**Modular snake robot for university robotics courses**

**Who needs it and why**
- University teaching labs that run practical courses on how many-jointed machines move.
- Each robot serves four student teams. Each team builds, programs and runs its own section on the bench. The four sections then join and crawl as one.

**What it must do**
- Crawl forwards and backwards in a straight line by moving its own body, without wheels, at 20 mm/s or more on a flat floor. It carries no payload.
- Bend at least 75° each way at every joint.
- Steering isn't needed now, but later courses must be able to build a steering snake from the same pieces.

**Power**
- 6 V, from shop-bought cells or the lab's bench supplies.
- 20 minutes of crawling on one set of cells.
- Students change cells without tools.

**Size and fit**
- Up to 1150 mm long when straight, for the lab's storage shelf.
- Runs in the lab's test lane, 80 mm between walls, wires included.
- Up to 1.7 kg.
- Both ends take the lab's sensor plates: four M3 screws on a 30 mm square.

**Use and environment**
- Indoors, dry, 10 to 35 °C.
- Students take it apart and rebuild it every term with hand tools.

**Volume, cost and maker**
- 10 robots a year.
- Making cost up to €900 each, bought parts included.
- The maker is a small sheet-metal shop. It has money for simple jigs but none for moulds or press tools, and one fitter.

# The design

**What the brief turns into**

There is no payload, so the robot's own weight is the load. At the 1.7 kg limit that is 17 N, carried by whichever joints are off the floor. Four teams need four sections that run alone.

**Decisions**

1. **Three joints a section, twelve in all.** A crawl needs a wave that travels. Two joints a wave give a 180° step, which only rocks in place. Three at a 120° step are the fewest that work, and then all four sections play the same three sines. Four joints a section would make the robot 4 × (4 × 72 + 39) = 1308 mm long, over the limit. Three give 12 × 72 + 4 × 39 = 1020 mm.

2. **All axes horizontal and parallel.** Alternating upright and level axes would steer. But a wave of three lifting joints would then span 510 mm instead of 255 mm. Taken as a beam between two feet, at 16.4 N/m, the 255 mm wave needs 16.4 × 0.255² / 8 = 0.13 N m. The 510 mm wave needs 0.53 N m, more than the servo below can give. Every end face carries the lab's 30 mm square of M3 holes, so modules also bolt together turned by 90° for later courses.

3. **A standard-size hobby servo in each joint.** It stalls at 0.40 N m and runs at 315°/s on 6 V. Cells under load leave about three quarters: 0.30 N m and 236°/s. A 45° swing in 2.4 s peaks at 45 × 2π / 2.4 = 118°/s, half the free speed, so about 0.15 N m remains against 0.13. But the wave from joint 2 to joint 5 holds two bays: at 294 mm it needs 16.4 × 0.294² / 8 = 0.18 N m, too much. Halving the period would leave no torque. Bus servos with feedback can cost several times as much, and twelve of them could take most of the €900.

**Fitting a 54 mm servo into a 52 mm module**

4. **Width follows the servo.** Across the axis: head cheek 2, horn and servo top 16, case 26.6, gap 1.1, pivot nut 1.5, body cheek 2, gap 0.8, head cheek 2. That makes 52 mm. The pivot screw's tip clears the case by 0.6 mm.

5. **The servo lies at 48°, with the axis 7 mm above the middle.** Laid straight along the module, its lugs reach 37.2 mm from the axis, past the end plate's inner face at 33 mm. At 48° they reach 30.3 mm along and 32.4 mm down. With the axis in the middle they would hang 6.4 mm below the end plate, so the axis moves up.

6. **The body is two pieces.** The servo must slide 3.1 mm along the axis to enter its horn, but the idle cheek has only 0.8 mm of room. A one-piece body would force the fork open. So a servo carrier goes onto the horn first, and a body frame with the idle cheek follows. Two M3 screws tie them.

7. **Torque goes through the horn screws.** Two 2.2 mm screws 15 mm apart each carry 0.40 / 0.015 = 27 N. A 7 mm rim on the horn centres it in the head's 7.1 mm hole.

8. **The idle side turns on a brass bush.** An M3 screw clamps the 7 × 4 mm bush to the body, and the head's cheek turns on it, greased, not on a thread. The cheek has 0.8 mm of room inward and 1.2 mm outward, which takes up bending errors. The horn alone sets the head's place along the axis.

**Power and control for each team**

9. **A bay in line with the chain, one a section.** The servo fills the module. One pack at the tail would tie the teams together. A 39 mm bay holds a board, a bracket and four cells. It fits in front of any head, because every head has the side holes. The bays follow joints 2, 4, 8 and 11.

10. **Four AAA cells.** Four AA cells side by side measure 58 mm, wider than the module. The AAA holder is 48 mm wide. Its open side lies on the bracket's solid back, which keeps the cells in. A bronze clip holds it. Push the catch back, and the holder slides out of the top.

11. **The board must survive a stall.** Three stalled servos draw about 1.6 A through the pack's 1.2 Ω, so the supply drops by 1.9 V. The processor therefore runs at 3.3 V behind a diode and a capacitor. A resettable fuse, reverse-cell protection and a slide switch sit ahead of the servos. The model has only the board's connectors so far; the other parts still need places on it.

12. **No wire between sections.** All boards run one program and are started together by their test buttons. A shared clock would hold them in step, but would add a plug at every section joint.

**Making ten a year**

- *Head frame, body frame, servo carrier, battery bracket:* 2 mm aluminium 5052-H32, laser cut, bent at 2 mm inside radius, painted black. Ten robots need 120 of each hinge part and 40 brackets, too few to pay for moulds. Holes that must line up are drilled in jigs after bending. Windows stop at least 2.1 mm short of the bends.
- *Holder clip:* 0.5 mm phosphor bronze, laser cut and bent.
- *Controller board:* 1.6 mm FR4, 51.5 mm square, with through-hole connectors.
- *Bought:* servos with horns, tapping screws, bushes, nuts, eyelets, spacers, holders, cells, connectors, two rubber bands for the first bay, and one M3 × 8 length throughout (120 cheese-head and 20 countersunk a robot).

**Leads**

Each servo's 300 mm lead runs in slack loops, over the back, out at the side or wound inside the frames, to its section's board. The model draws some at only about 100 mm, so room for the rest is still to be found. The battery pair stays within the frames' width and has slack for the holder to slide.

**Assembly and service**

1. Clear paint from the holes. Press the pivot nut into the body frame. Where a bay follows, screw short spacers to the carrier and body frame.
2. Screw the horn to the head. Where a body of the same section comes right before it, bolt the head to that body while the fork is empty.
3. Bolt the servo into its carrier through brass eyelets, push it onto the horn and fit the centre screw.
4. Slide in the body frame, fit the bush and pivot screw, then the tie screws last.
5. Stack board, long spacers and bracket on the short spacers, and bolt the bracket to the next head while its fork is empty.
6. Slide in the filled holder, plug in the leads and test the section.
7. Join the sections, and swing every joint fully to check that no lead is pinched.

**Check against the brief**

- *Four teams:* each section has its own three servos, board and cells; that it runs alone isn't shown until the board is laid out.
- *Straight crawl, 20 mm/s:* not met, forwards or backwards, since the wave with two bays takes 0.18 N m and this servo leaves 0.15. The crawl is to be tested with the stronger servo that steering needs. The estimate is 60 mm a cycle, or 25 mm/s.
- *Bend 75° each way:* met. Ten joints swing 90° each way. Joints 2 and 12, whose horns sit half a tooth off centre, run from 83° down to 97° up.
- *Steering later:* not met. The square hole pattern lets modules bolt on turned by 90°, but alternating axes need 0.53 N m and the servo stalls at 0.40. Before release it must give way to one of the same size with more than 0.53 N m at crawling speed on cells, with current, price, weight, horn load and pinch force worked out; the steering gait is then to be tested. The model still has the present servo, not the stronger one.
- *6 V, cells or bench supply:* met; both use the same header.
- *20 minutes:* to be tested with the stronger servo. At about 0.8 A a section, the estimate for the present one is half an hour.
- *Cells without tools:* met. In the first bay, the bands are slid aside first.
- *1150 mm long:* met, 1020 mm.
- *80 mm lane:* met by the metal, 60.5 mm over the bay's screw heads. The widest lead loop, as laid, brings it to about 68 mm; whether the full-length loops stay there in motion is to be tested.
- *1.7 kg:* about 1.4 kg by estimate with the present servo; to be weighed with the stronger one.
- *Sensor plates:* met at both ends, with four 3.4 mm holes on a 30 mm square.
- *Hand tools:* met, but at a section joint the servo always covers the two upper coupling screws, which need an offset screwdriver. How many rebuilds the tapping screws' threads in the plastic horns and servo shafts stand is to be tested.
- *Indoors, dry, 10 to 35 °C:* the metal suits a dry room, but the temperatures aren't shown: the 20-minute run must be made at 10 °C for the cells and at 35 °C for the servos.
- *€900:* not costed; that must be done with the stronger servo before release. Hobby servos, laser-cut sheet and one M3 screw length serve it.

**Weak spots**

- Torque is thin with this servo. Weight alone can take the worst joint to 0.18 N m, past half the stall torque on cells, and floor friction adds to that, with brief stalls. The 20-minute run must include servo temperature.
- The robot can't lift itself by one end.
- Nothing corrects the boards if they drift apart, and they can't read the joint angles. Each 0.1 s between the button presses also sets two sections 15° apart in the wave, so a way to start all four at once must be worked out. Each board must run on a quartz crystal: at 50 parts per million, two boards drift at most 2 × 0.00005 × 1200 = 0.12 s apart in 20 minutes, a twentieth of a cycle. With ceramic resonators good to 0.5% it could be 2 × 0.005 × 1200 = 12 s, five whole cycles. The crystal's type and its place on the board are still to be worked out, and the model doesn't have it.
- Stopping the whole robot takes four switches; whether the lab needs a single stop has yet to be asked.

design.py (build123d, millimetres) builds the pieces and their assembly, and ends with product, the parts list, where each made piece names the folder of its shop programs. Its other words: bodies: what moves as one, the first standing still; joins: how the copies of a body hold; joints: a tree, each at 0 in the pose drawn; flexible: thin and springy; cables: drawn only; order: each copy with the way it comes from, and how far; show: about six seconds of the product at work; yearly: how many are made in a year; spec: the ratings, loads, sizes and flows of such a product; drives: what moves each axis. Part 1 of 2:

FILE: design.py
"""Cube12: a caterpillar of twelve hinge modules, in four segments that each carry a board and four cells."""
import math

from build123d import *


# ---------------------------------------------------------------- sizes
# A module has its origin on its axis: x from head to body, y along the axis (horn at -y), z up.
SHEET = 2
BEND_R = 2                       # inside radius of all bends
BEND = SHEET + BEND_R            # a bend's reach from the outer face
SIDE = 52                        # end plates are square
HALF = SIDE / 2
MID = -7                         # middle of the end plates: the axis lies high
TOP, BOTTOM = MID + HALF, MID - HALF
HEAD_L, BODY_L = 37, 35          # axis to the end faces
CORNER_R = 1
M3, M3_CLEAR, M3_CLOSE = 3, 3.4, 3.2
COUPLING = 30                    # square of M3 holes: modules join in line or turned 90 degrees
WINDOW_ARM, WINDOW_SPAN = 20, 42  # cross-shaped window of the end plates
BLOCK_R = 3                      # the corner blocks that it leaves round the M3 holes
WEB = 2.1                        # flat between a window and a bend

DISC_R = 11.5                    # cheeks
NECK, NECK_X = 10, 18            # half height of the neck, and where the bars kink
BAR = 4
RISE_TOP, RISE_BOTTOM = 1.5, 5   # the cheeks' slopes run on through the bend
EAR_IN = 7                       # corner holes, from the end face: a nut seats clear of the bend
EAR_Z = (12.5, -19)
WINDOW_IN = 7                    # cheek window, from the end face
WINDOW_Z = (9.5, -17)
WINDOW_X = 11
HORN_PITCH, HORN_SCREW_D = 15, 2.2
HORN_CLEAR = 2.3                 # the horn screws take the torque in shear
AXIS_HOLE = 7.1                  # drilled through both cheeks of the head at once: for the horn's pilot and the pivot bush
# Idle pivot: a screw clamps a plain bush to the body's cheek, and the head's cheek turns on the bush, greased.
# The horn alone places the head along the axis; the bush's spare length takes up the errors of the bends
BUSH_D, BUSH_L, IDLE_GAP = 7, 4, 0.8
IDLE_Y = HALF - SHEET - IDLE_GAP  # outer face of the body's idle cheek
CLINCH_HOLE = 4.2                # for a self-clinching nut M3

# Servo: standard size (Futaba S3003), lug holes on 48 x 10, 25-tooth spline. Origin on the shaft, under the lugs.
SLANT = 48
CASE_L, CASE_W, CASE_DEEP, CASE_HIGH, SHAFT_IN = 40.4, 19.8, 26.6, 9.4, 10.2
CASE_MID = CASE_L / 2 - SHAFT_IN
LUG_L, LUG_W, LUG_T, LUG_HOLE = 54.4, 18, 2.5, 4.2
LUG_PITCH = (48, 10)
BOSS_TOP, SPLINE_TOP, HORN_TOP = 11.4, 14.5, 16
SPLINE_D, SPLINE_ROOT, SPLINE_TEETH = 5.9, 5.4, 25
HORN_D, HORN_T, HORN_HUB = 21, 2.5, 9
PILOT_D, PILOT_H, PILOT_BORE = 7, 1.5, 5.4  # rim round the horn's centre screw
HORN_SCREW_L, HORN_SCREW_TIP = 6.5, 1.8     # full thread right through the horn; the point stands out behind it
EYELET_D, EYELET_FLANGE, EYELET_T = 4, 6, 0.4  # brass eyelets keep the screws' pull off the lugs
GROMMET, LEAD_Z = 3, -23
CARRIER_Y = -HALF + SHEET + HORN_TOP  # face of the carrier that takes the lugs
SERVO_PLAY, CARRIER_BAR, CARRIER_END = 0.3, 4.7, 19
TIE_X, TIE_Z = 28, (13.5, -29)   # bolts between carrier and body frame
TAB_X, TAB_NOTCH_X, TAB_NOTCH_Z = 24, 27.8, (6, -25)  # short cheek of the body frame

# Bay: body face, short spacers, board, long spacers, bracket, holder
# The holder lies with its open side on the bracket, which keeps the cells in. To change them, the catch of its clip is
# pushed back and the holder is pushed up from below, out of the top of the bay; no screw is undone.
SHORT_SPACER, LONG_SPACER, SPACER_AF, STUD_L = 10, 12, 5, 5
BOARD, BOARD_T, BOARD_R = 51.5, 1.6, 2
HOLDER_T, HOLDER_W, HOLDER_L, HOLDER_FLOOR, HOLDER_WALL = 13, 48, 52, 2, 1.5
CELL_D, CELL_L, CELL_PITCH = 10.3, 44.3, 11.4  # IEC R03 (AAA)
HOLDER_HOLES = [(-CELL_PITCH, 0), (CELL_PITCH, 0)]  # its own mounting holes, which stay empty
HOLDER_PLAY = 0.4                # it slides between bracket and head
FLANGE_PLAY = 0.25               # each side, between the bracket's flanges and the head
FLANGE_Y = HALF + FLANGE_PLAY
BRACKET_X = -HEAD_L - HOLDER_PLAY - HOLDER_T - SHEET  # the bracket's back, from the next axis
BOARD_X = BRACKET_X - LONG_SPACER
BAY = HOLDER_PLAY + HOLDER_T + SHEET + LONG_SPACER + BOARD_T + SHORT_SPACER
FLANGE_X, EAR_R, TRUSS_X, TRUSS_Z = -33, 3.5, (BRACKET_X + BEND + WEB, -37), 21
SINK_D, SUNK_HEAD = 6.6, 6.3     # countersinks, and the cone of an ISO 2009 M3 head
SUNK = (SINK_D - SUNK_HEAD) / 2  # how far the heads lie under the face
SCREW_L, NUT_T = 8, 2.4
CELL_Z = HOLDER_FLOOR + 5.4
CELL_X = [(i - 1.5) * CELL_PITCH for i in range(4)]
CELL_ROOM = HOLDER_L - 2 * HOLDER_WALL
PIP, RIVET_D, RIVET_HEAD, RIVET_T, RIVET_SUNK = 0.7, 2, 3.5, 0.4, 0.3  # the holder's contacts; their heads lie under its face
# The holder's clip, a bronze strip behind the bracket: a ledge under the holder and a catch over it
CLIP_T, CLIP_W, CLIP_R, CLIP_PLAY = 0.5, 8, 1, 0.2
LEDGE_L, LEDGE_FREE = 3.5, 5     # the ledge is bent further than it sits, and presses the holder up against the catch
CATCH_L, CATCH_ANGLE = 2.5, 135
HOLDER_TOP = BOTTOM + CLIP_T + HOLDER_L
CATCH_Z = HOLDER_TOP - CLIP_R * math.sin(math.radians(CATCH_ANGLE)) - CATCH_L * math.cos(math.radians(CATCH_ANGLE))  # where its fold starts
BAND_W, BAND_T, BAND_X = 3, 1, (-37, -42)  # rubber bands round the first bay

# Connectors, in the board's x (toward the horn side) and y (up); its top faces the body frame.
PITCH, PIN, PIN_HOLE = 2.54, 0.64, 1
GRIP = 0.04
PORT_Y, PORT_BLOCK, PLUG_L = 14, (1.5, 4), 14  # two right-angle blocks of four servo ports, on the underside
PORT_X = [(i - 1.5) * PITCH for i in range(4)]  # ports 2, 4, 6 and 8 above; 1, 3, 5 and 7 below
PLUG_X = [-x for x in PORT_X[2::-1]]            # a segment's three servos take ports 6, 4 and 2, seen from the underside
POWER_AT, POWER_BASE, POWER_PLUG_L = (16.5, 3), 3.2, 12.8  # Molex KK 254, two ways
SERIAL_AT, SERIAL_PITCH, SERIAL_HOLE, SERIAL_MOUTH = (17, 20.3), 2, 0.75, 6.25  # JST PH, four ways

MODULES = 12
BAY_AFTER = (2, 4, 8, 11)
SLOPES = (-8, -39.5, 57.5, -28.5, -31.5, 42, 29.5, -26, -28, 61, 8, -42, 55)
FIRST_AXIS = (-366, 57.5)


# ---------------------------------------------------------------- places
def axes():
    """x and z of the twelve axes."""
    found = [FIRST_AXIS]
    for k in range(1, MODULES):
        length, slope = BODY_L + HEAD_L + BAY * (k in BAY_AFTER), math.radians(SLOPES[k])
        found.append((found[-1][0] + length * math.cos(slope), found[-1][1] + length * math.sin(slope)))
    return dict(enumerate(found, 1))


AXES = axes()
ALL = list(AXES)
HEAD = {k: Location((x, 0, z), (0, -SLOPES[k - 1], 0)) for k, (x, z) in AXES.items()}
BODY = {k: Location((x, 0, z), (0, -SLOPES[k], 0)) for k, (x, z) in AXES.items()}
COUPLING_HOLES = [(u * COUPLING / 2, v * COUPLING / 2) for v in (1, -1) for u in (1, -1)]


def slanted(along, across):
    """x and z in the body of a point given along and across the servo."""
    c, s = math.cos(math.radians(SLANT)), math.sin(math.radians(SLANT))
    return along * c + across * s, across * c - along * s


def side(y):
    """Plane across the axis at y, facing the horn's side; a sketch's x and y are x and z."""
    return Plane.XZ.offset(-y)


def end(x):
    """Plane across the body at x, facing +x, with its origin in the middle of the end plates."""
    return Plane((x, 0, MID), x_dir=(0, 1, 0), z_dir=(1, 0, 0))


LUG_HOLES = [(CASE_MID + a * LUG_PITCH[0] / 2, b * LUG_PITCH[1] / 2) for a in (-1, 1) for b in (1, -1)]


# ---------------------------------------------------------------- sheet frames
def window(*corners):
    """A cut-out with rounded corners."""
    with BuildSketch(mode=Mode.PRIVATE) as cut:
        Polygon(*corners, align=None)
        fillet(cut.vertices(), CORNER_R)
    return cut.sketch


def cheek_sketch(length):
    """Open triangle from the disc on the axis to the bend; the end face lies at x = length."""
    inner, neck = length - WINDOW_IN, NECK - BAR
    with BuildSketch(mode=Mode.PRIVATE) as cheek:
        Polygon((0, NECK), (0, -NECK), (NECK_X, -NECK), (length - BEND, BOTTOM + RISE_BOTTOM),
                (length - BEND, TOP - RISE_TOP), (NECK_X, NECK), align=None)
        Circle(DISC_R)
        fillet([v for v in cheek.vertices() if 0 < v.X <= NECK_X and abs(abs(v.Y) - NECK) < 0.01], BAR)
        add(window((WINDOW_X, neck), (WINDOW_X, -neck), (NECK_X + 1.5, -neck), (inner, WINDOW_Z[1]),
                   (inner, WINDOW_Z[0]), (NECK_X + 1, neck)), mode=Mode.SUBTRACT)
    return cheek.sketch


def plate_sketch(y0, y1, cut):
    """The flat of an end plate from y0 to y1, less its window."""
    with BuildSketch(mode=Mode.PRIVATE) as plate:
        with Locations(((y0 + y1) / 2, 0)):
            Rectangle(y1 - y0, SIDE)
        add(cut, mode=Mode.SUBTRACT)
    return plate.sketch


def cross_window(y0, y1):
    """The end plate's cross, or the part of it between y0 and y1."""
    with BuildSketch(mode=Mode.PRIVATE) as cross:
        Rectangle(WINDOW_ARM, WINDOW_SPAN)
        Rectangle(WINDOW_SPAN, WINDOW_ARM)
        with Locations(((y0 + y1) / 2, 0)):
            Rectangle(y1 - y0, SIDE, mode=Mode.INTERSECT)
        fillet([v for v in cross.vertices() if abs(abs(v.X) - WINDOW_ARM / 2) + abs(abs(v.Y) - WINDOW_ARM / 2) < 0.01], BLOCK_R)
        fillet([v for v in cross.vertices() if abs(abs(v.Y) - WINDOW_SPAN / 2) < 0.01 or abs(v.X - max(y0, -WINDOW_SPAN / 2)) < 0.01
                or abs(v.X - min(y1, WINDOW_SPAN / 2)) < 0.01], CORNER_R)
    return cross.sketch


def bend(x, y, way_x, way_y, rise_top=0, rise_bottom=0):
    """A quarter bend that rounds the outer corner x, y between an end plate (facing way_x) and a cheek (facing way_y).
    Its ends draw in by the rises on the way from the plate to the cheek."""
    centre = Vector(x - way_x * BEND, y - way_y * BEND, 0)
    with BuildPart(mode=Mode.PRIVATE) as corner:
        with BuildSketch(Plane(centre + (0, 0, BOTTOM))):
            Circle(BEND)
            Circle(BEND_R, mode=Mode.SUBTRACT)
            with Locations((way_x * BEND, way_y * BEND)):
                Rectangle(2 * BEND, 2 * BEND, mode=Mode.INTERSECT)
        extrude(amount=SIDE)
        for z, rise in ((TOP, -rise_top), (BOTTOM, rise_bottom)):
            if rise:
                for degrees in range(-15, 106, 15):
                    out = Vector(way_x * math.cos(math.radians(degrees)), way_y * math.sin(math.radians(degrees)), 0)
                    edge = centre + (0, 0, z + rise * degrees / 90)
                    with BuildSketch(Plane(edge, x_dir=out, z_dir=out.cross(Vector(0, 0, 1)))):
                        with Locations((BEND - SHEET / 2, -math.copysign(BEND, rise))):
                            Rectangle(2 * SHEET, 2 * BEND)
                loft(mode=Mode.SUBTRACT)
    return corner.part


HEAD_FLAT = (-HALF + BEND, HALF - BEND)                       # the end plates' flats, in y
BODY_FLAT = (CARRIER_Y + SHEET + BEND, IDLE_Y - BEND)
CARRIER_FLAT = (-HALF, CARRIER_Y + SHEET - BEND)
BRACKET_FLAT = (-FLANGE_Y + BEND_R, FLANGE_Y - BEND_R)


def head_plate_sketch():
    return plate_sketch(*HEAD_FLAT, cross_window(HEAD_FLAT[0] + WEB, HEAD_FLAT[1] - WEB))


def make_head_frame():
    """Part C: a fork whose near cheek takes the horn and whose far cheek turns on the pivot bush."""
    with BuildPart() as head:
        extrude(end(-HEAD_L) * head_plate_sketch(), SHEET)
        for way in (-1, 1):
            add(bend(-HEAD_L, way * HALF, -1, way, RISE_TOP, RISE_BOTTOM))
            extrude(side(way * HALF) * cheek_sketch(HEAD_L).rotate(Axis.Y, 180), SHEET, dir=(0, -way, 0))
        with Locations(end(-HEAD_L + SHEET)), Locations(*COUPLING_HOLES):
            Hole(M3_CLEAR / 2, SHEET)
        with Locations(side(-HALF)):
            with Locations(*[(EAR_IN - HEAD_L, z) for z in EAR_Z]):
                Hole(M3_CLOSE / 2, SIDE)
            Hole(AXIS_HOLE / 2, SIDE)
            with GridLocations(0, HORN_PITCH, 1, 2):
                Hole(HORN_CLEAR / 2, SHEET)
    return head.part


def body_plate_sketch():
    return plate_sketch(*BODY_FLAT, cross_window(BODY_FLAT[0] + WEB, BODY_FLAT[1] - WEB))


def tab_sketch():
    """Short cheek of the body frame: two tabs, notched for the servo."""
    with BuildSketch(mode=Mode.PRIVATE) as tab:
        Polygon((BODY_L - BEND, BOTTOM), (BODY_L - BEND, TOP), (TAB_X, TOP - 3), (TAB_X, TAB_NOTCH_Z[0] + 3), (TAB_NOTCH_X, TAB_NOTCH_Z[0]),
                (TAB_NOTCH_X, TAB_NOTCH_Z[1] + 3), (TAB_X, TAB_NOTCH_Z[1] - 1), (TAB_X, BOTTOM), align=None)
        fillet([v for v in tab.vertices() if v.X < BODY_L - BEND - 0.01], CORNER_R)
    return tab.sketch


def make_body_frame():
    """Part B: idle cheek, the larger part of the end plate, and the short cheek that the carrier bolts to."""
    with BuildPart() as frame:
        extrude(end(BODY_L - SHEET) * body_plate_sketch(), SHEET)
        add(bend(BODY_L, IDLE_Y, 1, 1, RISE_TOP, RISE_BOTTOM))
        extrude(side(IDLE_Y) * cheek_sketch(BODY_L), SHEET, dir=(0, -1, 0))
        add(bend(BODY_L, CARRIER_Y + SHEET, 1, -1))
        extrude(side(CARRIER_Y + SHEET) * tab_sketch(), SHEET, dir=(0, 1, 0))
        with Locations(end(BODY_L)), Locations(*[p for p in COUPLING_HOLES if p[0] > 0]):
            Hole(M3_CLEAR / 2, SHEET)
        with Locations(side(IDLE_Y - SHEET)):
            Hole(CLINCH_HOLE / 2, SHEET)
            with Locations(*[(BODY_L - EAR_IN, z) for z in EAR_Z]):
                Hole(M3_CLOSE / 2, SHEET)
        with Locations(side(CARRIER_Y + SHEET)), Locations(*[(TIE_X, z) for z in TIE_Z]):
            Hole(M3_CLOSE / 2, SHEET)
    return frame.part


def carrier_plate_sketch():
    with BuildSketch(mode=Mode.PRIVATE) as plate:
        add(plate_sketch(*CARRIER_FLAT, cross_window(-HALF, CARRIER_FLAT[1] - WEB)))
        fillet(plate.vertices().group_by(Axis.X)[0], CORNER_R)
    return plate.sketch


def carrier_sketch():
    """Cheek of the carrier: a jaw for the servo, open to the lower side, and a strut to the top corner."""
    first, last = -SHAFT_IN - SERVO_PLAY, CASE_L - SHAFT_IN + SERVO_PLAY
    jaw = CASE_W / 2 + SERVO_PLAY
    back, lip = jaw + CARRIER_BAR, -LUG_W / 2
    toe = (lip * math.cos(math.radians(SLANT)) - BOTTOM) / math.sin(math.radians(SLANT))
    with BuildSketch(mode=Mode.PRIVATE) as cheek:
        Polygon((BODY_L - BEND, BOTTOM), (BODY_L - BEND, TOP), slanted(0, back), slanted(-CARRIER_END, back), slanted(-CARRIER_END, lip),
                slanted(first, lip), slanted(first, jaw), slanted(last, jaw), slanted(last, lip), slanted(toe, lip), align=None)
        fillet(cheek.vertices().sort_by_distance((*slanted(-CARRIER_END, back), 0))[0], 9)
        fillet(cheek.vertices().sort_by_distance((*slanted(-CARRIER_END, lip), 0))[0], 3)
        for corner in ((0, back), (first, lip), (first, jaw), (last, jaw), (last, lip), (toe, lip)):
            fillet(cheek.vertices().sort_by_distance((*slanted(*corner), 0))[0], CORNER_R)
        add(window(slanted(5, back), slanted(23, back), (slanted(23, back)[0], 10.5)), mode=Mode.SUBTRACT)
    return cheek.sketch


def make_servo_carrier():
    """Part A: holds the servo slantwise, and its flange is the rest of the end plate."""
    with BuildPart() as carrier:
        extrude(side(CARRIER_Y) * carrier_sketch(), SHEET, dir=(0, 1, 0))
        add(bend(BODY_L, CARRIER_Y + SHEET, 1, 1))
        extrude(end(BODY_L - SHEET) * carrier_plate_sketch(), SHEET)
        with Locations(end(BODY_L)), Locations(*[p for p in COUPLING_HOLES if p[0] < 0]):
            Hole(M3_CLEAR / 2, SHEET)
        with Locations(side(CARRIER_Y)), Locations(*[slanted(*p) for p in LUG_HOLES], *[(TIE_X, z) for z in TIE_Z]):
            Hole(M3_CLOSE / 2, SHEET)
    return carrier.part


def bracket_plate_sketch():
    """Back of the bracket; the clip's ledge passes through the notch, which keeps it from turning."""
    with BuildSketch(mode=Mode.PRIVATE) as notch:
        with Locations((0, -HALF)):
            Rectangle(CLIP_W + 2 * CLIP_PLAY, 2 * (CLIP_T + CLIP_R + CLIP_PLAY))
    return plate_sketch(*BRACKET_FLAT, notch.sketch)


def flange_sketch():
    """Flange of the battery bracket: a truss, with two ears for the head's corner holes."""
    back, front = TRUSS_X
    ear_x = EAR_IN - HEAD_L
    with BuildSketch(mode=Mode.PRIVATE) as flange:
        Polygon((BRACKET_X + BEND, TOP), (BRACKET_X + BEND, BOTTOM), (FLANGE_X - 2, BOTTOM),
                (ear_x + EAR_R, EAR_Z[1] - 2), (ear_x + EAR_R, EAR_Z[1] + 2), (FLANGE_X, EAR_Z[1] + 6),
                (FLANGE_X, EAR_Z[0] - 6), (ear_x + EAR_R, EAR_Z[0] - 2), (ear_x + EAR_R, EAR_Z[0] + 2), (FLANGE_X, TOP), align=None)
        fillet([v for v in flange.vertices() if v.X > back], SHEET)
        add(window((back, MID + 15), (back, MID - 15), (front - 2, MID)), mode=Mode.SUBTRACT)
        for way in (-1, 1):
            add(window(*[(back + 1, MID + way * TRUSS_Z), (front, MID + way * 4), (front, MID + way * TRUSS_Z)][::way]), mode=Mode.SUBTRACT)
    return flange.sketch


def make_battery_bracket():
    """A U round the cell holder that straddles the next head; drawn about that head's axis."""
    with BuildPart() as bracket:
        extrude(end(BRACKET_X) * bracket_plate_sketch(), SHEET)
        for way in (-1, 1):
            add(bend(BRACKET_X, way * (FLANGE_Y + SHEET), -1, way))
            extrude(side(way * FLANGE_Y) * flange_sketch(), SHEET, dir=(0, way, 0))
        with Locations(end(BRACKET_X + SHEET)), Locations(*COUPLING_HOLES, (0, 0)):
            CounterSinkHole(M3_CLEAR / 2, SINK_D / 2, SHEET, 90)
        with Locations(side(-FLANGE_Y - SHEET)), Locations(*[(EAR_IN - HEAD_L, z) for z in EAR_Z]):
            Hole(M3_CLEAR / 2, 2 * (FLANGE_Y + SHEET))
    return bracket.part


def make_holder_clip():
    """A ledge, an upright spring and a catch whose slope is the holder's lead-in; drawn about the head's axis, like the bracket."""
    middle_r, x = CLIP_R + CLIP_T / 2, BRACKET_X - CLIP_T / 2
    with BuildPart() as clip:
        with BuildSketch(Plane.XZ):
            with BuildLine():
                ledge = Line((x + middle_r + LEDGE_L, BOTTOM + CLIP_T / 2), (x + middle_r, BOTTOM + CLIP_T / 2))
                heel = JernArc(ledge @ 1, ledge % 1, middle_r, -90)
                spring = Line(heel @ 1, (x, CATCH_Z))
                fold = JernArc(spring @ 1, spring % 1, middle_r, -CATCH_ANGLE)
                PolarLine(fold @ 1, CATCH_L, 90 - CATCH_ANGLE)
            trace(line_width=CLIP_T)
        extrude(amount=CLIP_W / 2, both=True)
        with Locations(end(BRACKET_X)):
            Hole(M3_CLEAR / 2, CLIP_T)
    return clip.part


# ---------------------------------------------------------------- controller board
def port_pins(way):
    """Pins of the upper (1) or lower (-1) block, port by port: ground, plus, signal."""
    return [[(x, way * (PORT_Y - row * PITCH)) for row in range(3)] for x in PORT_X]


POWER_PINS = [(POWER_AT[0], POWER_AT[1] + way * PITCH / 2) for way in (-1, 1)]  # plus, minus
SERIAL_PINS = [(SERIAL_AT[0] + (i - 1.5) * SERIAL_PITCH, SERIAL_AT[1]) for i in range(4)]


def make_controller_board():
    with BuildPart() as board:
        with BuildSketch():
            RectangleRounded(BOARD, BOARD, BOARD_R)
            with Locations(*COUPLING_HOLES):
                Circle(M3_CLOSE / 2, mode=Mode.SUBTRACT)
            with Locations(*[pin for way in (1, -1) for port in port_pins(way) for pin in port], *POWER_PINS):
                Circle(PIN_HOLE / 2, mode=Mode.SUBTRACT)
            with Locations(*SERIAL_PINS):
                Circle(SERIAL_HOLE / 2, mode=Mode.SUBTRACT)
        extrude(amount=BOARD_T)
    return board.part


# ---------------------------------------------------------------- bought: servo
UP = (Align.CENTER, Align.CENTER, Align.MIN)
DOWN = (Align.CENTER, Align.CENTER, Align.MAX)


def make_servo_case():
    """Bottom cover, middle case and gear cover with its lugs."""
    first, last = -SHAFT_IN, CASE_L - SHAFT_IN
    with BuildPart() as case:
        with BuildSketch(Plane.XZ):
            Polygon((first, -CASE_DEEP), (last, -CASE_DEEP), (last, CASE_HIGH - 3), (last - 4, CASE_HIGH),
                    (first + 1, CASE_HIGH), (first, CASE_HIGH - 1), align=None)
        extrude(amount=CASE_W / 2, both=True)
        fillet([e for e in case.edges().filter_by(Axis.Z)], 1)
        chamfer(case.faces().sort_by(Axis.Z)[0].edges(), 0.5)
        for seam in (-CASE_DEEP + 5, -2.5):
            with BuildSketch(Plane.XY.offset(seam)), Locations((CASE_MID, 0)):
                Rectangle(CASE_L + 1, CASE_W + 1)
                RectangleRounded(CASE_L - 0.5, CASE_W - 0.5, 0.75, mode=Mode.SUBTRACT)
            extrude(amount=0.3, mode=Mode.SUBTRACT)
        with BuildSketch():
            with Locations((CASE_MID, 0)):
                RectangleRounded(LUG_L, LUG_W, 3)
            with Locations(*LUG_HOLES):
                Circle(LUG_HOLE / 2, mode=Mode.SUBTRACT)
            with Locations(*[(CASE_MID + math.copysign(LUG_L / 2, x), y) for x, y in LUG_HOLES]):
                Rectangle(4, 2.4, mode=Mode.SUBTRACT)
        extrude(amount=LUG_T)
        with BuildSketch(Plane.XZ):  # ribs on the lugs
            Polygon((CASE_MID - LUG_L / 2 + 1, LUG_T), (CASE_MID + LUG_L / 2 - 1, LUG_T), (last, LUG_T + 2.5), (first, LUG_T + 2.5), align=None)
        extrude(amount=0.75, both=True)
        with Locations((0, 0, CASE_HIGH)):
            Cylinder(9, 1, align=UP)
            Cylinder(6.5, BOSS_TOP - CASE_HIGH, align=UP)
        with Locations((18, 0, CASE_HIGH)):  # recess for the label
            Box(11, 16, 0.2, align=DOWN, mode=Mode.SUBTRACT)
        with Locations((first, 0, LEAD_Z)):
            Box(2 * GROMMET, 6, 3.6)
        with Locations((CASE_MID, 0, -CASE_DEEP)), GridLocations(CASE_L - 6, CASE_W - 6, 2, 2):  # the four case screws
            Cylinder(1.9, 1.8, align=UP, mode=Mode.SUBTRACT)
            with Locations((0, 0, 0.5)):
                Cylinder(1.6, 1.3, align=UP)
        with Locations((0, 0, BOSS_TOP)):  # plain bush, and the room of the output gear's hub
            Cylinder(3.05, 10, align=DOWN, mode=Mode.SUBTRACT)
        with Locations((0, 0, 4.95)):
            Cylinder(8.3, 3.1, align=UP, mode=Mode.SUBTRACT)
    return case.part


def spline_sketch():
    with BuildSketch(mode=Mode.PRIVATE) as spline:
        step = math.pi / SPLINE_TEETH
        Polygon(*[(r * math.cos(i * step), r * math.sin(i * step)) for i, r in enumerate([SPLINE_D / 2, SPLINE_ROOT / 2] * SPLINE_TEETH)], align=None)
    return spline.sketch


def make_servo_output():
    """Output gear with its splined shaft."""
    with BuildPart() as output:
        with Locations((0, 0, BOSS_TOP)):
            Cylinder(3, 9.9, align=DOWN)
        with Locations((0, 0, 5)):
            Cylinder(8, 3, align=UP)
        extrude(Plane.XY.offset(BOSS_TOP) * spline_sketch(), SPLINE_TOP - BOSS_TOP)
        with Locations((0, 0, SPLINE_TOP)):
            Hole(1, 8)
    return output.part


def make_servo_horn():
    with BuildPart() as horn:
        with Locations((0, 0, HORN_TOP)):
            Cylinder(HORN_D / 2, HORN_T, align=DOWN)
            Cylinder(HORN_HUB / 2, HORN_TOP - BOSS_TOP - 0.4, align=DOWN)
            Hole(1.4)
            with PolarLocations(HORN_PITCH / 2, 4):
                Hole(0.85)
        with BuildSketch(Plane.XZ.shift_origin((0, 0, HORN_TOP))):
            Polygon((PILOT_BORE / 2, 0), (PILOT_D / 2, 0), (PILOT_D / 2, PILOT_H - 0.3), (PILOT_D / 2 - 0.3, PILOT_H), (PILOT_BORE / 2, PILOT_H), align=None)
        revolve()
        extrude(Plane.XY.offset(BOSS_TOP) * spline_sketch(), SPLINE_TOP - BOSS_TOP, mode=Mode.SUBTRACT)
    return horn.part


# ---------------------------------------------------------------- bought: fasteners
def make_screw():
    """ISO 1207 M3 x 8, slotted cheese head."""
    with BuildPart() as screw:
        Cylinder(2.75, 2, align=UP)
        fillet(screw.edges().sort_by(Axis.Z)[-1], 0.4)
        Cylinder(M3 / 2, SCREW_L, align=DOWN)
        chamfer(screw.edges().sort_by(Axis.Z)[0], 0.35)
        with Locations((0, 0, 2)):
            Box(6, 0.8, 0.85, align=DOWN, mode=Mode.SUBTRACT)
    return screw.part


def make_sunk_screw():
    """ISO 2009 M3 x 8, slotted countersunk head."""
    with BuildPart() as screw:
        with BuildSketch(Plane.XZ):
            Polygon((0, 0), (0, -SCREW_L), (M3 / 2 - 0.35, -SCREW_L), (M3 / 2, 0.35 - SCREW_L), (M3 / 2, (M3 - SUNK_HEAD) / 2),
                    (2.75, 2.75 - SUNK_HEAD / 2), (2.75, 0), align=None)
        revolve()
        Box(6, 0.8, 0.7, align=DOWN, mode=Mode.SUBTRACT)
    return screw.part


def make_tapping_screw(d, length, tip=0):
    """Screw for plastics with a wide pan head and a cross recess."""
    with BuildPart() as screw:
        Cylinder(2.5, 1.7, align=UP)
        fillet(screw.edges().sort_by(Axis.Z)[-1], 1)
        Cylinder(d / 2, length - tip, align=DOWN)
        if tip:
            with Locations((0, 0, -length)):
                Cone(0.2, d / 2, tip, align=UP)
        with Locations((0, 0, 1.7)):
            Box(2.6, 0.6, 1, align=DOWN, mode=Mode.SUBTRACT)
            Box(0.6, 2.6, 1, align=DOWN, mode=Mode.SUBTRACT)
    return screw.part


def make_nut():
    with BuildPart() as nut:
        with BuildSketch():
            RegularPolygon(2.75, 6, major_radius=False)
            Circle(M3 / 2, mode=Mode.SUBTRACT)
        extrude(amount=NUT_T)
        with BuildSketch(Plane.XZ):
            Polygon((0, 0), (2.7, 0), (3.3, 0.35), (3.3, NUT_T - 0.35), (2.7, NUT_T), (0, NUT_T), align=None)
        revolve(mode=Mode.INTERSECT)
    return nut.part


def make_clinch_nut():
    """Self-clinching nut M3: its body on z = 0, its shank in the sheet."""
    with BuildPart() as nut:
        Cylinder(3.15, 1.5, align=UP)
        Cylinder(CLINCH_HOLE / 2, 0.9, align=DOWN)
        Hole(M3 / 2)
    return nut.part


def make_pivot_bush():
    with BuildPart() as bush:
        Cylinder(BUSH_D / 2, BUSH_L, align=UP)
        chamfer(bush.edges().filter_by(GeomType.CIRCLE), 0.3)
        Hole(M3_CLOSE / 2)
    return bush.part


def make_eyelet():
    """Its flange lies on the servo's lug, and its barrel stands on the carrier."""
    with BuildPart() as eyelet:
        Cylinder(EYELET_FLANGE / 2, EYELET_T, align=UP)
        Cylinder(EYELET_D / 2, LUG_T, align=DOWN)
        Hole(EYELET_D / 2 - EYELET_T)
    return eyelet.part


def make_spacer(length, stud=0):
    """Hexagon spacer, tapped through, or tapped at z = 0 and with a stud at the other end."""
    with BuildPart() as spacer:
        with BuildSketch():
            RegularPolygon(SPACER_AF / 2, 6, major_radius=False)
        extrude(amount=length)
        Cylinder(M3 / 2, SCREW_L if stud else length, align=UP, mode=Mode.SUBTRACT)
        if stud:
            with Locations((0, 0, length)):
                Cylinder(M3 / 2, stud, align=UP)
    return spacer.part


# ---------------------------------------------------------------- bought: battery
def holder_end(x, way):
    """Inner face of the holder's upper (1) or lower (-1) wall, on a cell's axis, looking along the cell."""
    return Plane((x, way * CELL_ROOM / 2, CELL_Z), x_dir=(1, 0, 0), z_dir=(0, -way, 0))


def make_cell_holder():
    with BuildPart() as holder:
        Box(HOLDER_W, HOLDER_L, HOLDER_T, align=UP)
        fillet(holder.edges().filter_by(Axis.Z), 1)
        with Locations((0, 0, HOLDER_FLOOR)):
            Box(HOLDER_W - 2.4, CELL_ROOM, HOLDER_T, align=UP, mode=Mode.SUBTRACT)
            with GridLocations(CELL_PITCH, 24, 3, 2):
                Box(0.5, 14, 6, align=UP)
        with Locations((0, 0, HOLDER_FLOOR)), Locations(*HOLDER_HOLES):
            CounterSinkHole(M3_CLEAR / 2, SINK_D / 2, HOLDER_FLOOR, 90)
        with Locations(*[holder_end(x, way).offset(-HOLDER_WALL) for x in CELL_X for way in (1, -1)]):
            Cylinder(RIVET_D / 2, HOLDER_WALL, align=UP, mode=Mode.SUBTRACT)
            Cylinder(RIVET_HEAD / 2, RIVET_SUNK + RIVET_T, align=UP, mode=Mode.SUBTRACT)
    return holder.part


def make_contact(spring, pip):
    """Riveted contacts of the holder: a conical spring or a pip, or both on one strap."""
    reach = CELL_ROOM - CELL_L - PIP + 0.3
    face = RIVET_SUNK - HOLDER_WALL
    rivet = [(0, face), (RIVET_HEAD / 2, face), (RIVET_HEAD / 2, face + RIVET_T), (RIVET_D / 2, face + RIVET_T), (RIVET_D / 2, 0)]
    with BuildPart() as contact:
        if spring:
            with BuildSketch(Plane.XZ):
                Polygon(*rivet, (3.5, 0), (2, reach), (1.5, reach), (2.9, 0.3), (0, 0.3), align=None)
            revolve()
        if pip:
            x = CELL_PITCH if spring else 0
            with BuildSketch(Plane.XZ), Locations((x, 0)):
                Polygon(*rivet, (2.5, 0), (2.5, PIP), (0, PIP), align=None)
            revolve(axis=Axis((x, 0, 0), (0, 0, 1)))
        if spring and pip:
            with Locations((CELL_PITCH / 2, 0, 0)):
                Box(CELL_PITCH, 3, 0.3, align=UP)
    return contact.part


def make_cell():
    with BuildPart() as cell:
        Cylinder(CELL_D / 2, CELL_L - 1.2, align=UP)
        chamfer(cell.edges().filter_by(GeomType.CIRCLE), 0.4)
        Cylinder(1.85, CELL_L, align=UP)
    return cell.part


def make_rubber_band():
    with BuildPart() as band:
        with BuildSketch():
            RectangleRounded(2 * (FLANGE_Y + SHEET + BAND_T), HOLDER_TOP - BOTTOM + 2 * BAND_T, BAND_T)
            Rectangle(2 * (FLANGE_Y + SHEET), HOLDER_TOP - BOTTOM, mode=Mode.SUBTRACT)
        extrude(amount=BAND_W / 2, both=True)
    return band.part


# ---------------------------------------------------------------- bought: connectors (z = 0 is the board's face)
def make_servo_header():
    """Right-angle pin header, four ports of three rows; the pins point along +y."""
    with BuildPart() as header:
        with Locations((0, sum(PORT_BLOCK) / 2, 0)):
            Box(4 * PITCH, PORT_BLOCK[1] - PORT_BLOCK[0], 3 * PITCH, align=UP)
        for x in PORT_X:
            with BuildSketch(Plane.YZ.offset(x)):
                for row in range(3):
                    y, z, h = -row * PITCH, (row + 0.5) * PITCH, PIN / 2
                    Polygon((y - h, -3), (y + h, -3), (y + h, z - h), (PORT_BLOCK[1] + 6, z - h), (PORT_BLOCK[1] + 6, z + h), (y - h, z + h), align=None)
            extrude(amount=PIN / 2, both=True)
    return header.part


def make_servo_plug():
    """Three-way housing; two bevels mark its way round."""
    with BuildPart() as plug:
        Box(2.5, PLUG_L, 3 * PITCH, align=(Align.CENTER, Align.MIN, Align.MIN))
        chamfer(plug.edges().filter_by(Axis.Y).group_by(Axis.X)[0], 0.5)
        with Locations(*[(0, 0, (row + 0.5) * PITCH) for row in range(3)]):
            Box(PIN - GRIP, 7, PIN - GRIP, align=(Align.CENTER, Align.MIN, Align.CENTER), mode=Mode.SUBTRACT)
    return plug.part


def make_power_header():
    with BuildPart() as header:
        Box(5.8, 2 * PITCH, POWER_BASE, align=UP)
        with Locations((2.4, 0, 0)):
            Box(1, 2 * PITCH, 11.7, align=UP)
        with Locations((0, 0, -3.2)), GridLocations(0, PITCH, 1, 2):
            Box(PIN, PIN, 14, align=UP)
    return header.part


def make_power_plug():
    with BuildPart() as plug:
        with Locations((-0.5, 0, 0)):
            Box(4.8, 5.6, POWER_PLUG_L, align=UP)
        with GridLocations(2.5, 5.6, 1, 2), Locations((2.15, 0, 0)):  # polarising ribs
            Box(1.5, 0.5, 7, align=UP)
        with GridLocations(0, PITCH, 1, 2):
            Box(PIN - GRIP, PIN - GRIP, 8.5, align=UP, mode=Mode.SUBTRACT)
    return plug.part


def make_serial_header():
    """Side-entry shrouded header; its mouth looks along +y."""
    with BuildPart() as header:
        with Locations((0, SERIAL_MOUTH, 0)):
            Box(9.9, 7.6, 4.8, align=(Align.CENTER, Align.MAX, Align.MIN))
        with Locations((0, SERIAL_MOUTH, 0.6)):
            Box(8.8, 5, 3.6, align=(Align.CENTER, Align.MAX, Align.MIN), mode=Mode.SUBTRACT)
        with GridLocations(SERIAL_PITCH, 0, 4, 1):
            Box(0.5, 0.5, 3.2, align=DOWN)
    return header.part


def make_serial_plug():
    with BuildPart() as plug:
        with Locations((0, 0, 0.6)):
            Box(8.8 + GRIP, 5, 3.6, align=(Align.CENTER, Align.MAX, Align.MIN))
        with Locations((0, 0, 0.2)):
            Box(9.8, 2, 4.4, align=(Align.CENTER, Align.MIN, Align.MIN))
    return plug.part


# ---------------------------------------------------------------- where every copy lies
def facing(plane, x=0, y=0, flip=False, turn=0):
    """A place on a plane, with +z along its normal, or against it."""
    return plane.location * Location((x, y, 0), (180 * flip, 0, turn))


def rounded(vector):
    return [round(v, 4) for v in vector]


def toward(frame, x, y, z):
    """A direction of a module's frame, in the product's."""
    return rounded((frame * Pos(x, y, z)).position - frame.position)


SERVO = facing(side(CARRIER_Y), turn=-SLANT)
BOARD_AT = Plane((BOARD_X, 0, MID), x_dir=(0, -1, 0), z_dir=(-1, 0, 0)).location
UNDER = Rot(0, 180, 0)
PORTS = BOARD_AT * Pos(0, PORT_Y) * UNDER
POWER = BOARD_AT * Pos(*POWER_AT, BOARD_T)
SERIAL = BOARD_AT * Pos(*SERIAL_AT) * UNDER
HOLDER = facing(end(BRACKET_X + SHEET + HOLDER_T), 0, CLIP_T, True, 180)
BAYS = [k + 1 for k in BAY_AFTER]                  # the heads that carry a bay
COUPLED = [k for k in ALL[1:] if k not in BAYS]    # the heads that bolt straight to a body
EARS = [(way, z) for way in (-1, 1) for z in EAR_Z]
COPIES = {}                                        # piece: [(module, link, place)]; link j is body j with head j + 1


def lay(piece, frames, modules, *places):
    for k in modules:
        COPIES.setdefault(piece, []).extend((k, k - (frames is HEAD), frames[k] * place) for place in places)


def places(piece):
    return [place for _, _, place in COPIES[piece]]


def named(piece, k):
    """Names of the copies of a piece in module k."""
    return [f"{piece}-{i}" for i, copy in enumerate(COPIES[piece], 1) if copy[0] == k]

lay("Head frame", HEAD, ALL, Location())
lay("Body frame", BODY, ALL, Location())
lay("Servo carrier", BODY, ALL, Location())
lay("Servo case", BODY, ALL, SERVO)
for piece in ("Servo output", "Servo horn"):
    lay(piece, HEAD, ALL, facing(side(CARRIER_Y)))
lay("Horn centre screw", HEAD, ALL, facing(side(SHEET - HALF)))
lay("Horn screw", HEAD, ALL, *[facing(side(-HALF), 0, way * HORN_PITCH / 2) for way in (1, -1)])
lay("Pivot screw", BODY, ALL, facing(side(IDLE_Y + BUSH_L), flip=True))
lay("Pivot bush", BODY, ALL, facing(side(IDLE_Y), flip=True))
lay("Pivot nut", BODY, ALL, facing(side(IDLE_Y - SHEET)))
lay("Tie screw", BODY, ALL, *[facing(side(CARRIER_Y), TIE_X, z, turn=60) for z in TIE_Z])
lay("Tie nut", BODY, ALL, *[facing(side(CARRIER_Y + 2 * SHEET), TIE_X, z, True, 30) for z in TIE_Z])
for k in ALL:  # two of the four lug holes are used
    used = (LUG_HOLES[k in (3, 10)], LUG_HOLES[3])
    lay("Lug eyelet", BODY, [k], *[SERVO * Pos(*hole, LUG_T) for hole in used])
    lay("Lug screw", BODY, [k], *[SERVO * Pos(*hole, LUG_T + EYELET_T) for hole in used])
    lay("Lug nut", BODY, [k], *[SERVO * Location((*hole, -SHEET), (180, 0, 30)) for hole in used])
lay("Coupling screw", HEAD, COUPLED, *[facing(end(SHEET - HEAD_L), *hole) for hole in COUPLING_HOLES])
lay("Coupling nut", HEAD, COUPLED, *[facing(end(-HEAD_L - SHEET), *hole, True, 30) for hole in COUPLING_HOLES])
lay("Spacer screw", BODY, BAY_AFTER, *[facing(end(BODY_L - SHEET), *hole, True) for hole in COUPLING_HOLES])
lay("Short spacer", BODY, BAY_AFTER, *[facing(end(BODY_L), *hole) for hole in COUPLING_HOLES])
lay("Controller board", HEAD, BAYS, BOARD_AT)
lay("Long spacer", HEAD, BAYS, *[facing(end(BRACKET_X), *hole, True) for hole in COUPLING_HOLES])
lay("Battery bracket", HEAD, BAYS, Location())
lay("Bracket screw", HEAD, BAYS, *[facing(end(BRACKET_X + SHEET - SUNK), *hole) for hole in COUPLING_HOLES])
lay("Ear screw", HEAD, BAYS, *[facing(side(way * (FLANGE_Y + SHEET)), EAR_IN - HEAD_L, z, way > 0, 70) for way, z in EARS])
lay("Ear nut", HEAD, BAYS, *[facing(side(way * (HALF - SHEET)), EAR_IN - HEAD_L, z, way < 0, 30) for way, z in EARS])
lay("Cell holder", HEAD, BAYS, HOLDER)
lay("Holder clip", HEAD, BAYS, Location())
lay("Clip screw", HEAD, BAYS, facing(end(BRACKET_X + SHEET - SUNK)))
lay("Clip nut", HEAD, BAYS, facing(end(BRACKET_X - CLIP_T), flip=True))
lay("Holder link", HEAD, BAYS, *[HOLDER * holder_end(x, way).location for x, way in zip(CELL_X, (-1, 1, -1))])
lay("Holder plus terminal", HEAD, BAYS, HOLDER * holder_end(CELL_X[0], 1).location)
lay("Holder minus terminal", HEAD, BAYS, HOLDER * holder_end(CELL_X[-1], 1).location)
lay("Cell", HEAD, BAYS, *[HOLDER * holder_end(x, way).offset(CELL_ROOM - PIP - CELL_L).location for x, way in zip(CELL_X, (-1, 1, -1, 1))])
lay("Rubber band", HEAD, BAYS[:1], *[facing(end(x), 0, CLIP_T / 2) for x in BAND_X])
lay("Servo header", HEAD, BAYS, PORTS, BOARD_AT * Rot(0, 0, 180) * Pos(0, PORT_Y) * UNDER)
lay("Servo plug", HEAD, BAYS, *[PORTS * Pos(x, PORT_BLOCK[1]) for x in PLUG_X])
lay("Power header", HEAD, BAYS, POWER)
lay("Power plug", HEAD, BAYS, POWER * Pos(0, 0, POWER_BASE))
lay("Serial header", HEAD, BAYS, SERIAL)
lay("Serial plug", HEAD, BAYS[:1], SERIAL * Pos(0, SERIAL_MOUTH))

if __name__ == "__main__":
    head, body, carrier, bracket, board = make_head_frame(), make_body_frame(), make_servo_carrier(), make_battery_bracket(), make_controller_board()
    case, output, horn = make_servo_case(), make_servo_output(), make_servo_horn()
    screw, sunk_screw, nut, clinch_nut = make_screw(), make_sunk_screw(), make_nut(), make_clinch_nut()
    bush, eyelet, clip = make_pivot_bush(), make_eyelet(), make_holder_clip()
    centre_screw, horn_screw = make_tapping_screw(2.6, 8), make_tapping_screw(HORN_SCREW_D, HORN_SCREW_L, HORN_SCREW_TIP)
    short_spacer, long_spacer = make_spacer(SHORT_SPACER), make_spacer(LONG_SPACER, STUD_L)
    holder, cell, band = make_cell_holder(), make_cell(), make_rubber_band()
    link, plus, minus = make_contact(True, True), make_contact(False, True), make_contact(True, False)
    servo_header, power_header, serial_header = make_servo_header(), make_power_header(), make_serial_header()
    servo_plug, power_plug, serial_plug = make_servo_plug(), make_power_plug(), make_serial_plug()
    assembly = Compound(children=[
        *[place * head for place in places("Head frame")],  # Head frame
        *[place * body for place in places("Body frame")],  # Body frame
        *[place * carrier for place in places("Servo carrier")],  # Servo carrier
        *[place * case for place in places("Servo case")],  # Servo case
        *[place * output for place in places("Servo output")],  # Servo output
        *[place * horn for place in places("Servo horn")],  # Servo horn
        *[place * centre_screw for place in places("Horn centre screw")],  # Horn centre screw
        *[place * horn_screw for place in places("Horn screw")],  # Horn screw
        *[place * screw for place in places("Pivot screw")],  # Pivot screw
        *[place * bush for place in places("Pivot bush")],  # Pivot bush
        *[place * clinch_nut for place in places("Pivot nut")],  # Pivot nut
        *[place * screw for place in places("Tie screw")],  # Tie screw
        *[place * nut for place in places("Tie nut")],  # Tie nut
        *[place * eyelet for place in places("Lug eyelet")],  # Lug eyelet
        *[place * screw for place in places("Lug screw")],  # Lug screw
        *[place * nut for place in places("Lug nut")],  # Lug nut
        *[place * screw for place in places("Coupling screw")],  # Coupling screw
        *[place * nut for place in places("Coupling nut")],  # Coupling nut
        *[place * screw for place in places("Spacer screw")],  # Spacer screw
        *[place * short_spacer for place in places("Short spacer")],  # Short spacer
        *[place * board for place in places("Controller board")],  # Controller board
        *[place * long_spacer for place in places("Long spacer")],  # Long spacer
        *[place * bracket for place in places("Battery bracket")],  # Battery bracket
        *[place * sunk_screw for place in places("Bracket screw")],  # Bracket screw
        *[place * screw for place in places("Ear screw")],  # Ear screw
        *[place * nut for place in places("Ear nut")],  # Ear nut
        *[place * holder for place in places("Cell holder")],  # Cell holder
        *[place * clip for place in places("Holder clip")],  # Holder clip
        *[place * sunk_screw for place in places("Clip screw")],  # Clip screw
        *[place * nut for place in places("Clip nut")],  # Clip nut
        *[place * link for place in places("Holder link")],  # Holder link
        *[place * plus for place in places("Holder plus terminal")],  # Holder plus terminal
        *[place * minus for place in places("Holder minus terminal")],  # Holder minus terminal
        *[place * cell for place in places("Cell")],  # Cell
        *[place * band for place in places("Rubber band")],  # Rubber band
        *[place * servo_header for place in places("Servo header")],  # Servo header
        *[place * servo_plug for place in places("Servo plug")],  # Servo plug
        *[place * power_header for place in places("Power header")],  # Power header
        *[place * power_plug for place in places("Power plug")],  # Power plug
        *[place * serial_header for place in places("Serial header")],  # Serial header
        *[place * serial_plug for place in places("Serial plug")],  # Serial plug
    ])


# ---------------------------------------------------------------- leads
# Four separate rails, one a segment: 4 x AAA, 6 V behind about 1.2 ohm, or a 6 V bench supply on the same header.
#   Crawling takes about 0.8 A, for half an hour on one set of cells; three stalled servos take 1.6 A, and a short 3.7 to 5 A.
#   Red and black pair, 0.25 mm2: holder terminals -> Power plug -> resettable fuse (holds 1.1 A, trips at 2.2 A)
#   -> MOSFET against reversed cells -> MOSFET worked by the slide switch (the segment's stop) -> servo rail.
#   3.3 V, 5 mA: servo rail -> diode -> 330 uF -> regulator -> PIC16LF876A, which runs on while the rail sags to 3 V.
#   Each servo has its own driver and potentiometer; its flat lead (black ground, red 6 V 0.8 A, white pulse) ends on port 6, 4 or 2.
# The segments are independent by design and share no wire: all run one program, and are started together by their test buttons.
WIRE_D = 1.2
BLACK, RED, WHITE = "black rubber", "#b03030 rubber", "white rubber"
# Ways of the leads: link, and x, y, z from that link's first axis.
SERVO_WAYS = {
    1: [(1, -11, 15, 18), (1, -6, 11, 24), (1, 7, 5, 18), (1, 27, 5, 1), (1, 39, 6, -5), (1, 46, 5, -16), (1, 46, -6, -23), (1, 46, -15, -13),
        (1, 47, -12, 5), (1, 44, -12, 20), (2, 37, -9, 39), (2, 47, -3, 36)],
    2: [(2, -11, 14, 18), (2, -3, 12, 27), (2, 20, 7, 29), (2, 38, 2, 38), (2, 46, 1, 35)],
    3: [(3, -15, 9, 16), (3, -10, 2, 20), (3, 8, 4, 16), (3, 21, 5, 13), (3, 26, -2, 20), (3, 19, -11, 17), (3, 10, -17, 13), (3, -2, -19, 16),
        (3, -14, -19, 12), (2, 102, -18, 22), (2, 77, -13, 26), (2, 59, -1, 35)],
    4: [(4, -16, 12, 13), (4, -23, -4, 13), (4, -26, -5, 23), (4, -20, 2, 29), (4, -1, 4, 28), (4, 15, 1, 24), (4, 33, -1, 32), (4, 44, -1, 33)],
    5: [(5, -11, 11, 20), (4, 87, 4, 22), (4, 69, -2, 31), (4, 44, -5, 44), (4, 21, -7, 52), (4, 2, -9, 55), (4, -2, -10, 44), (4, 9, -11, 25),
        (4, 23, -12, 22), (4, 36, -8, 42), (4, 48, 0, 39)],
    6: [(6, -18, 11, 13), (6, -27, 5, 11), (5, 35, 4, 23), (5, 19, 9, 38), (4, 55, 10, 33), (4, 35, 9, 46), (4, 21, 9, 47), (4, 10, 5, 39),
        (4, 14, 8, 23), (4, 39, 7, 39), (4, 47, 5, 35)],
    7: [(7, -13, 12, 15), (7, -11, 3, 20), (7, 4, 1, 31), (7, 18, 3, 43), (7, 30, -2, 35), (7, 42, -14, 18), (7, 52, -28, 15), (8, -7, -31, 19),
        (8, 6, -24, 37), (8, 6, -15, 48), (8, -8, -6, 49), (8, -11, -4, 35), (8, 2, -5, 29), (8, 21, -6, 35), (8, 45, -3, 34)],
    8: [(8, -19, 14, 19), (8, -15, 10, 37), (8, 10, 5, 42), (8, 33, 0, 35), (8, 45, 1, 33)],
    9: [(9, -9, 15, 21), (8, 88, 14, 8), (8, 93, -1, 13), (8, 85, -7, 17), (8, 76, 0, 24), (8, 68, 6, 32), (8, 57, 5, 34)],
    10: [(10, -17, 14, 24), (10, -9, 12, 42), (10, 8, 9, 49), (10, 35, 3, 40), (10, 50, -20, 37), (10, 61, -34, 22), (11, 2, -36, 15),
        (11, 10, -30, 29), (11, 6, -13, 32), (11, 22, -5, 33), (11, 44, -3, 35)],
    11: [(11, -14, 12, 14), (11, -15, 4, 18), (11, -10, 0, 24), (11, 10, 3, 27), (11, 37, 4, 34), (11, 45, 2, 33)],
    12: [(12, -9, 11, 22), (11, 89, 8, 15), (11, 86, -3, 26), (11, 80, -17, 22), (11, 67, -14, 22), (11, 64, -1, 33), (11, 57, 3, 33)],
}
# A battery pair stays within the frames' width, and has the slack that its holder needs to slide out.
FIRST_LOOP = [(58, 3, 42), (44, 10, 30), (56, 17, 28), (57, 19, 43), (44, 12, 41), (37, -3, 30)]
LYING_LOOP = [(62, -13, 37), (55, -20, 38), (46, -20, 33), (37, -16, 28)]
DOWN_TO_PLUG = [(29, -14, 23), (22, -18, 12), (20, -19, 1)]
BATTERY_WAYS = {k: [(k - 1, *at) for at in (FIRST_LOOP if k == BAYS[0] else LYING_LOOP) + DOWN_TO_PLUG] for k in BAYS}
RIBBON_WAY = [(2, 52, -19, 52), (2, 51, -19, 109), (2, 48, -19, 164)]


def port(place, at, heading, pitch):
    """End of a lead on a piece: its point, the way the lead runs there, and the step from wire to wire."""
    return (place * Pos(at)).position, Vector(toward(place, *heading)), Vector(toward(place, *pitch))


def flat_lead(colours, first_link, first, way, last_link, last, pitch=WIRE_D + 0.1):
    """Wires side by side from port to port; the lead twists evenly on its way."""
    links = [first_link, *[j for j, *_ in way], last_link]
    points = [first[0], *[(BODY[j] * Pos(*at)).position for j, *at in way], last[0]]
    chords = [(b - a).normalized() for a, b in zip(points, points[1:])]
    headings = [first[1], *[(a + b).normalized() for a, b in zip(chords, chords[1:])], last[1]]
    across = [first[2].normalized()]
    for before, heading in zip(headings, headings[1:]):
        across.append((across[-1] - (before + heading) * (across[-1].dot(heading) / (1 + before.dot(heading)))).normalized())
    twist = math.atan2(across[-1].cross(last[2]).dot(last[1]), across[-1].dot(last[2]))
    turns = [twist * i / (len(points) - 1) for i in range(len(points))]
    steps = [(a * math.cos(t) + h.cross(a) * math.sin(t)) * pitch for a, h, t in zip(across, headings, turns)]
    steps[0], steps[-1] = first[2], last[2]
    return [{"d": WIRE_D, "finish": colour, "through": [[f"link {j}", rounded(p + step * (i - (len(colours) - 1) / 2)), rounded(h)]
                                                      for j, p, h, step in zip(links, points, headings, steps)]} for i, colour in enumerate(colours)]


def servo_lead(k, way):
    head = BAYS[(k - 1) // 3]
    grommet = port(BODY[k] * SERVO, (-SHAFT_IN - GROMMET, 0, LEAD_Z), (-1, 0, 0), (0, WIRE_D + 0.1, 0))
    plug = port(HEAD[head] * PORTS, (PLUG_X[(k - 1) % 3], PORT_BLOCK[1] + PLUG_L, 1.5 * PITCH), (0, -1, 0), (0, 0, PITCH))
    return flat_lead((BLACK, RED, WHITE), k, grommet, way, head - 1, plug)


def battery_pair(head, way):
    """The wires start apart in the holder's outer rivets, and run together to the power plug."""
    middle = port(HEAD[head] * HOLDER, (0, HOLDER_L / 2 - RIVET_SUNK, CELL_Z), (0, 1, 0), (CELL_X[-1] - CELL_X[0], 0, 0))
    plug = port(HEAD[head] * POWER, (0, 0, POWER_BASE + POWER_PLUG_L), (0, 0, -1), (0, PITCH, 0))
    return flat_lead((RED, BLACK), head - 1, middle, way, head - 1, plug)


def ribbon(way):
    plug = port(HEAD[BAYS[0]] * SERIAL, (0, SERIAL_MOUTH + 2, 2.4), (0, 1, 0), (SERIAL_PITCH, 0, 0))
    j, *at = way[-1]
    far = port(BODY[j], at, [b - a for a, b in zip(way[-2][1:], at)], (WIRE_D + 0.1, 0, 0))
    return flat_lead((WHITE, WHITE, "#e09a9a rubber", WHITE), BAY_AFTER[0], plug, way[:-1], j, (far[0], far[1].normalized(), far[2]))


CABLES = [wire for k, way in SERVO_WAYS.items() for wire in servo_lead(k, way)]
CABLES += [wire for head, way in BATTERY_WAYS.items() for wire in battery_pair(head, way)] + ribbon(RIBBON_WAY)


# ---------------------------------------------------------------- order of assembly
def put(copies, frame, way, travel=15):
    return {"put": copies, "from": toward(frame, *way), "travel": travel}


def lead_in(copy, frame, *moves):
    """A copy that comes round a corner: its moves, from its place outward."""
    return {"put": [copy], "path": [toward(frame, *move) for move in moves]}


OFF_TIP = SCREW_L - 2 * SHEET + 0.1  # a nut is clear of its screw
OFF_SPLINE = SPLINE_TOP - BOSS_TOP + 0.3  # the servo's shaft is clear of the horn


def bay_steps(k):
    """Board and bracket, stacked on the spacers of the body before head k."""
    f, ahead, behind = HEAD[k], (1, 0, 0), (-1, 0, 0)
    headers = named("Servo header", k) + named("Serial header", k)
    return [
        {"group": f"board {k}", "steps": [{"put": named("Controller board", k)}, put(headers, f, ahead), put(named("Power header", k), f, behind)]},
        put([f"@board {k}"], f, ahead, 40), put(named("Long spacer", k), f, ahead, 25),
        {"group": f"bracket {k}", "steps": [{"put": named("Battery bracket", k)}, put(named("Holder clip", k), f, behind),
                                           put(named("Clip screw", k), f, ahead), put(named("Clip nut", k), f, behind)]},
        put([f"@bracket {k}"], f, ahead, 30), put(named("Bracket screw", k), f, ahead),
    ]


def module_steps(k):
    """Head with its horn, the servo in its carrier onto the horn, the body frame onto its pivot, and the tie screws last."""
    h, b, near, far = HEAD[k], BODY[k], (0, -1, 0), (0, 1, 0)
    steps = bay_steps(k) if k in BAYS else []
    steps += [{"group": f"head {k}", "steps": [{"put": named("Head frame", k)}, put(named("Servo horn", k), h, far), put(named("Horn screw", k), h, near)]},
              put([f"@head {k}"], h, (1, 0, 0), 40)]
    if k in BAYS:
        steps += [put(named("Ear screw", k)[:2], h, near), put(named("Ear screw", k)[2:], h, far),
                  put(named("Ear nut", k)[:2], h, far, 10), put(named("Ear nut", k)[2:], h, near, 10)]
    if k in COUPLED:
        steps.append(put(named("Coupling screw", k), h, (1, 0, 0)))
        for nut, (y, _) in zip(named("Coupling nut", k), COUPLING_HOLES):  # through the window, or from the open side
            steps.append(lead_in(nut, h, (-OFF_TIP, 0, 0), *([(0, -10, 0), (70, 0, 0)] if y > 0 else [(0, -30, 0)])))
    servo = [{"put": named("Servo carrier", k)}]
    frame = [{"put": named("Body frame", k)}, put(named("Pivot nut", k), b, near, 5)]
    if k in BAY_AFTER:
        for steps_of, first in ((frame, 0), (servo, 1)):
            steps_of += [put(named("Spacer screw", k)[first::2], b, (-1, 0, 0), 10), put(named("Short spacer", k)[first::2], b, (1, 0, 0))]
    servo += [{"put": named("Servo case", k) + named("Servo output", k), "from": toward(b * SERVO, 0, -1, 0), "travel": 40},
              put(named("Lug eyelet", k), b, near), put(named("Lug screw", k), b, near),
              *[lead_in(nut, b * SERVO, (0, 0, -OFF_TIP), (25 * way, 0, 0)) for nut, way in zip(named("Lug nut", k), (-1, 1))]]
    return steps + [
        {"group": f"servo {k}", "steps": servo}, lead_in(f"@servo {k}", b, (0, OFF_SPLINE, 0), (60, 0, 0)), put(named("Horn centre screw", k), h, near),
        {"group": f"frame {k}", "steps": frame}, put([f"@frame {k}"], b, (1, 0, 0), 50),
        put(named("Pivot bush", k), b, far), put(named("Pivot screw", k), b, far),
        put(named("Tie screw", k), b, near, 25),
        *[lead_in(nut, b, (0, 6, 0), (0, 0, 5 * way), (35, 0, 0)) for nut, way in zip(named("Tie nut", k), (-1, 1))],
    ]


def supply_steps(k):
    """The filled holder slides in from above and clicks under the catch; then the leads are plugged in."""
    f = HEAD[k]
    holder = [c for piece in ("Cell holder", "Holder link", "Holder plus terminal", "Holder minus terminal") for c in named(piece, k)]
    return [{"group": f"pack {k}", "steps": [{"put": holder}, put(named("Cell", k), f, (-1, 0, 0), 30)]}, put([f"@pack {k}"], f, (0, 0, 1), 60),
            lead_in(*named("Power plug", k), f, (-9, 0, 0), (0, -25, 0)),
            *[put([plug], f, (0, 0, 1), 20) for plug in named("Servo plug", k) + named("Serial plug", k)]]


ORDER = [step for k in ALL for step in module_steps(k)] + [step for k in BAYS for step in supply_steps(k)]
ORDER.append({"put": named("Rubber band", BAYS[0]), "in_place": "wound"})  # closed loops, stretched over the chain from its end

# ---------------------------------------------------------------- product
BENDS = {k: SLOPES[k] - SLOPES[k - 1] for k in ALL}
SWING = 90                        # either way from the servo's centre
# The horns of J2 and J12 sit half a tooth off centre, which their boards trim out: that is how these two reach 97 degrees
CENTRE = {k: 180 / SPLINE_TEETH * (k in (2, 12)) for k in ALL}
# The crawl: equal sines about straight, with a step of 120 degrees, so that all four boards play the same three sines.
# The humps run toward the head and carry the robot that way, about 60 mm a cycle.
AMPLITUDE, PHASE_STEP, FIRST_PHASE, PERIOD = 45, 120, 60, 2.4
FRAMES, EASE = 12, 4
NECK_EASE = [(-24, 70), (-17, 48), (-7, 29.5)]
NECK_CYCLE = [(-5, 25.5), (-8, 37.5), (-8, 40), (-4, 32), (1, 17.5), (9, -2.5), (16, -20.5), (22, -35), (22, -38), (14, -26), (6, -9), (0, 8.5)]
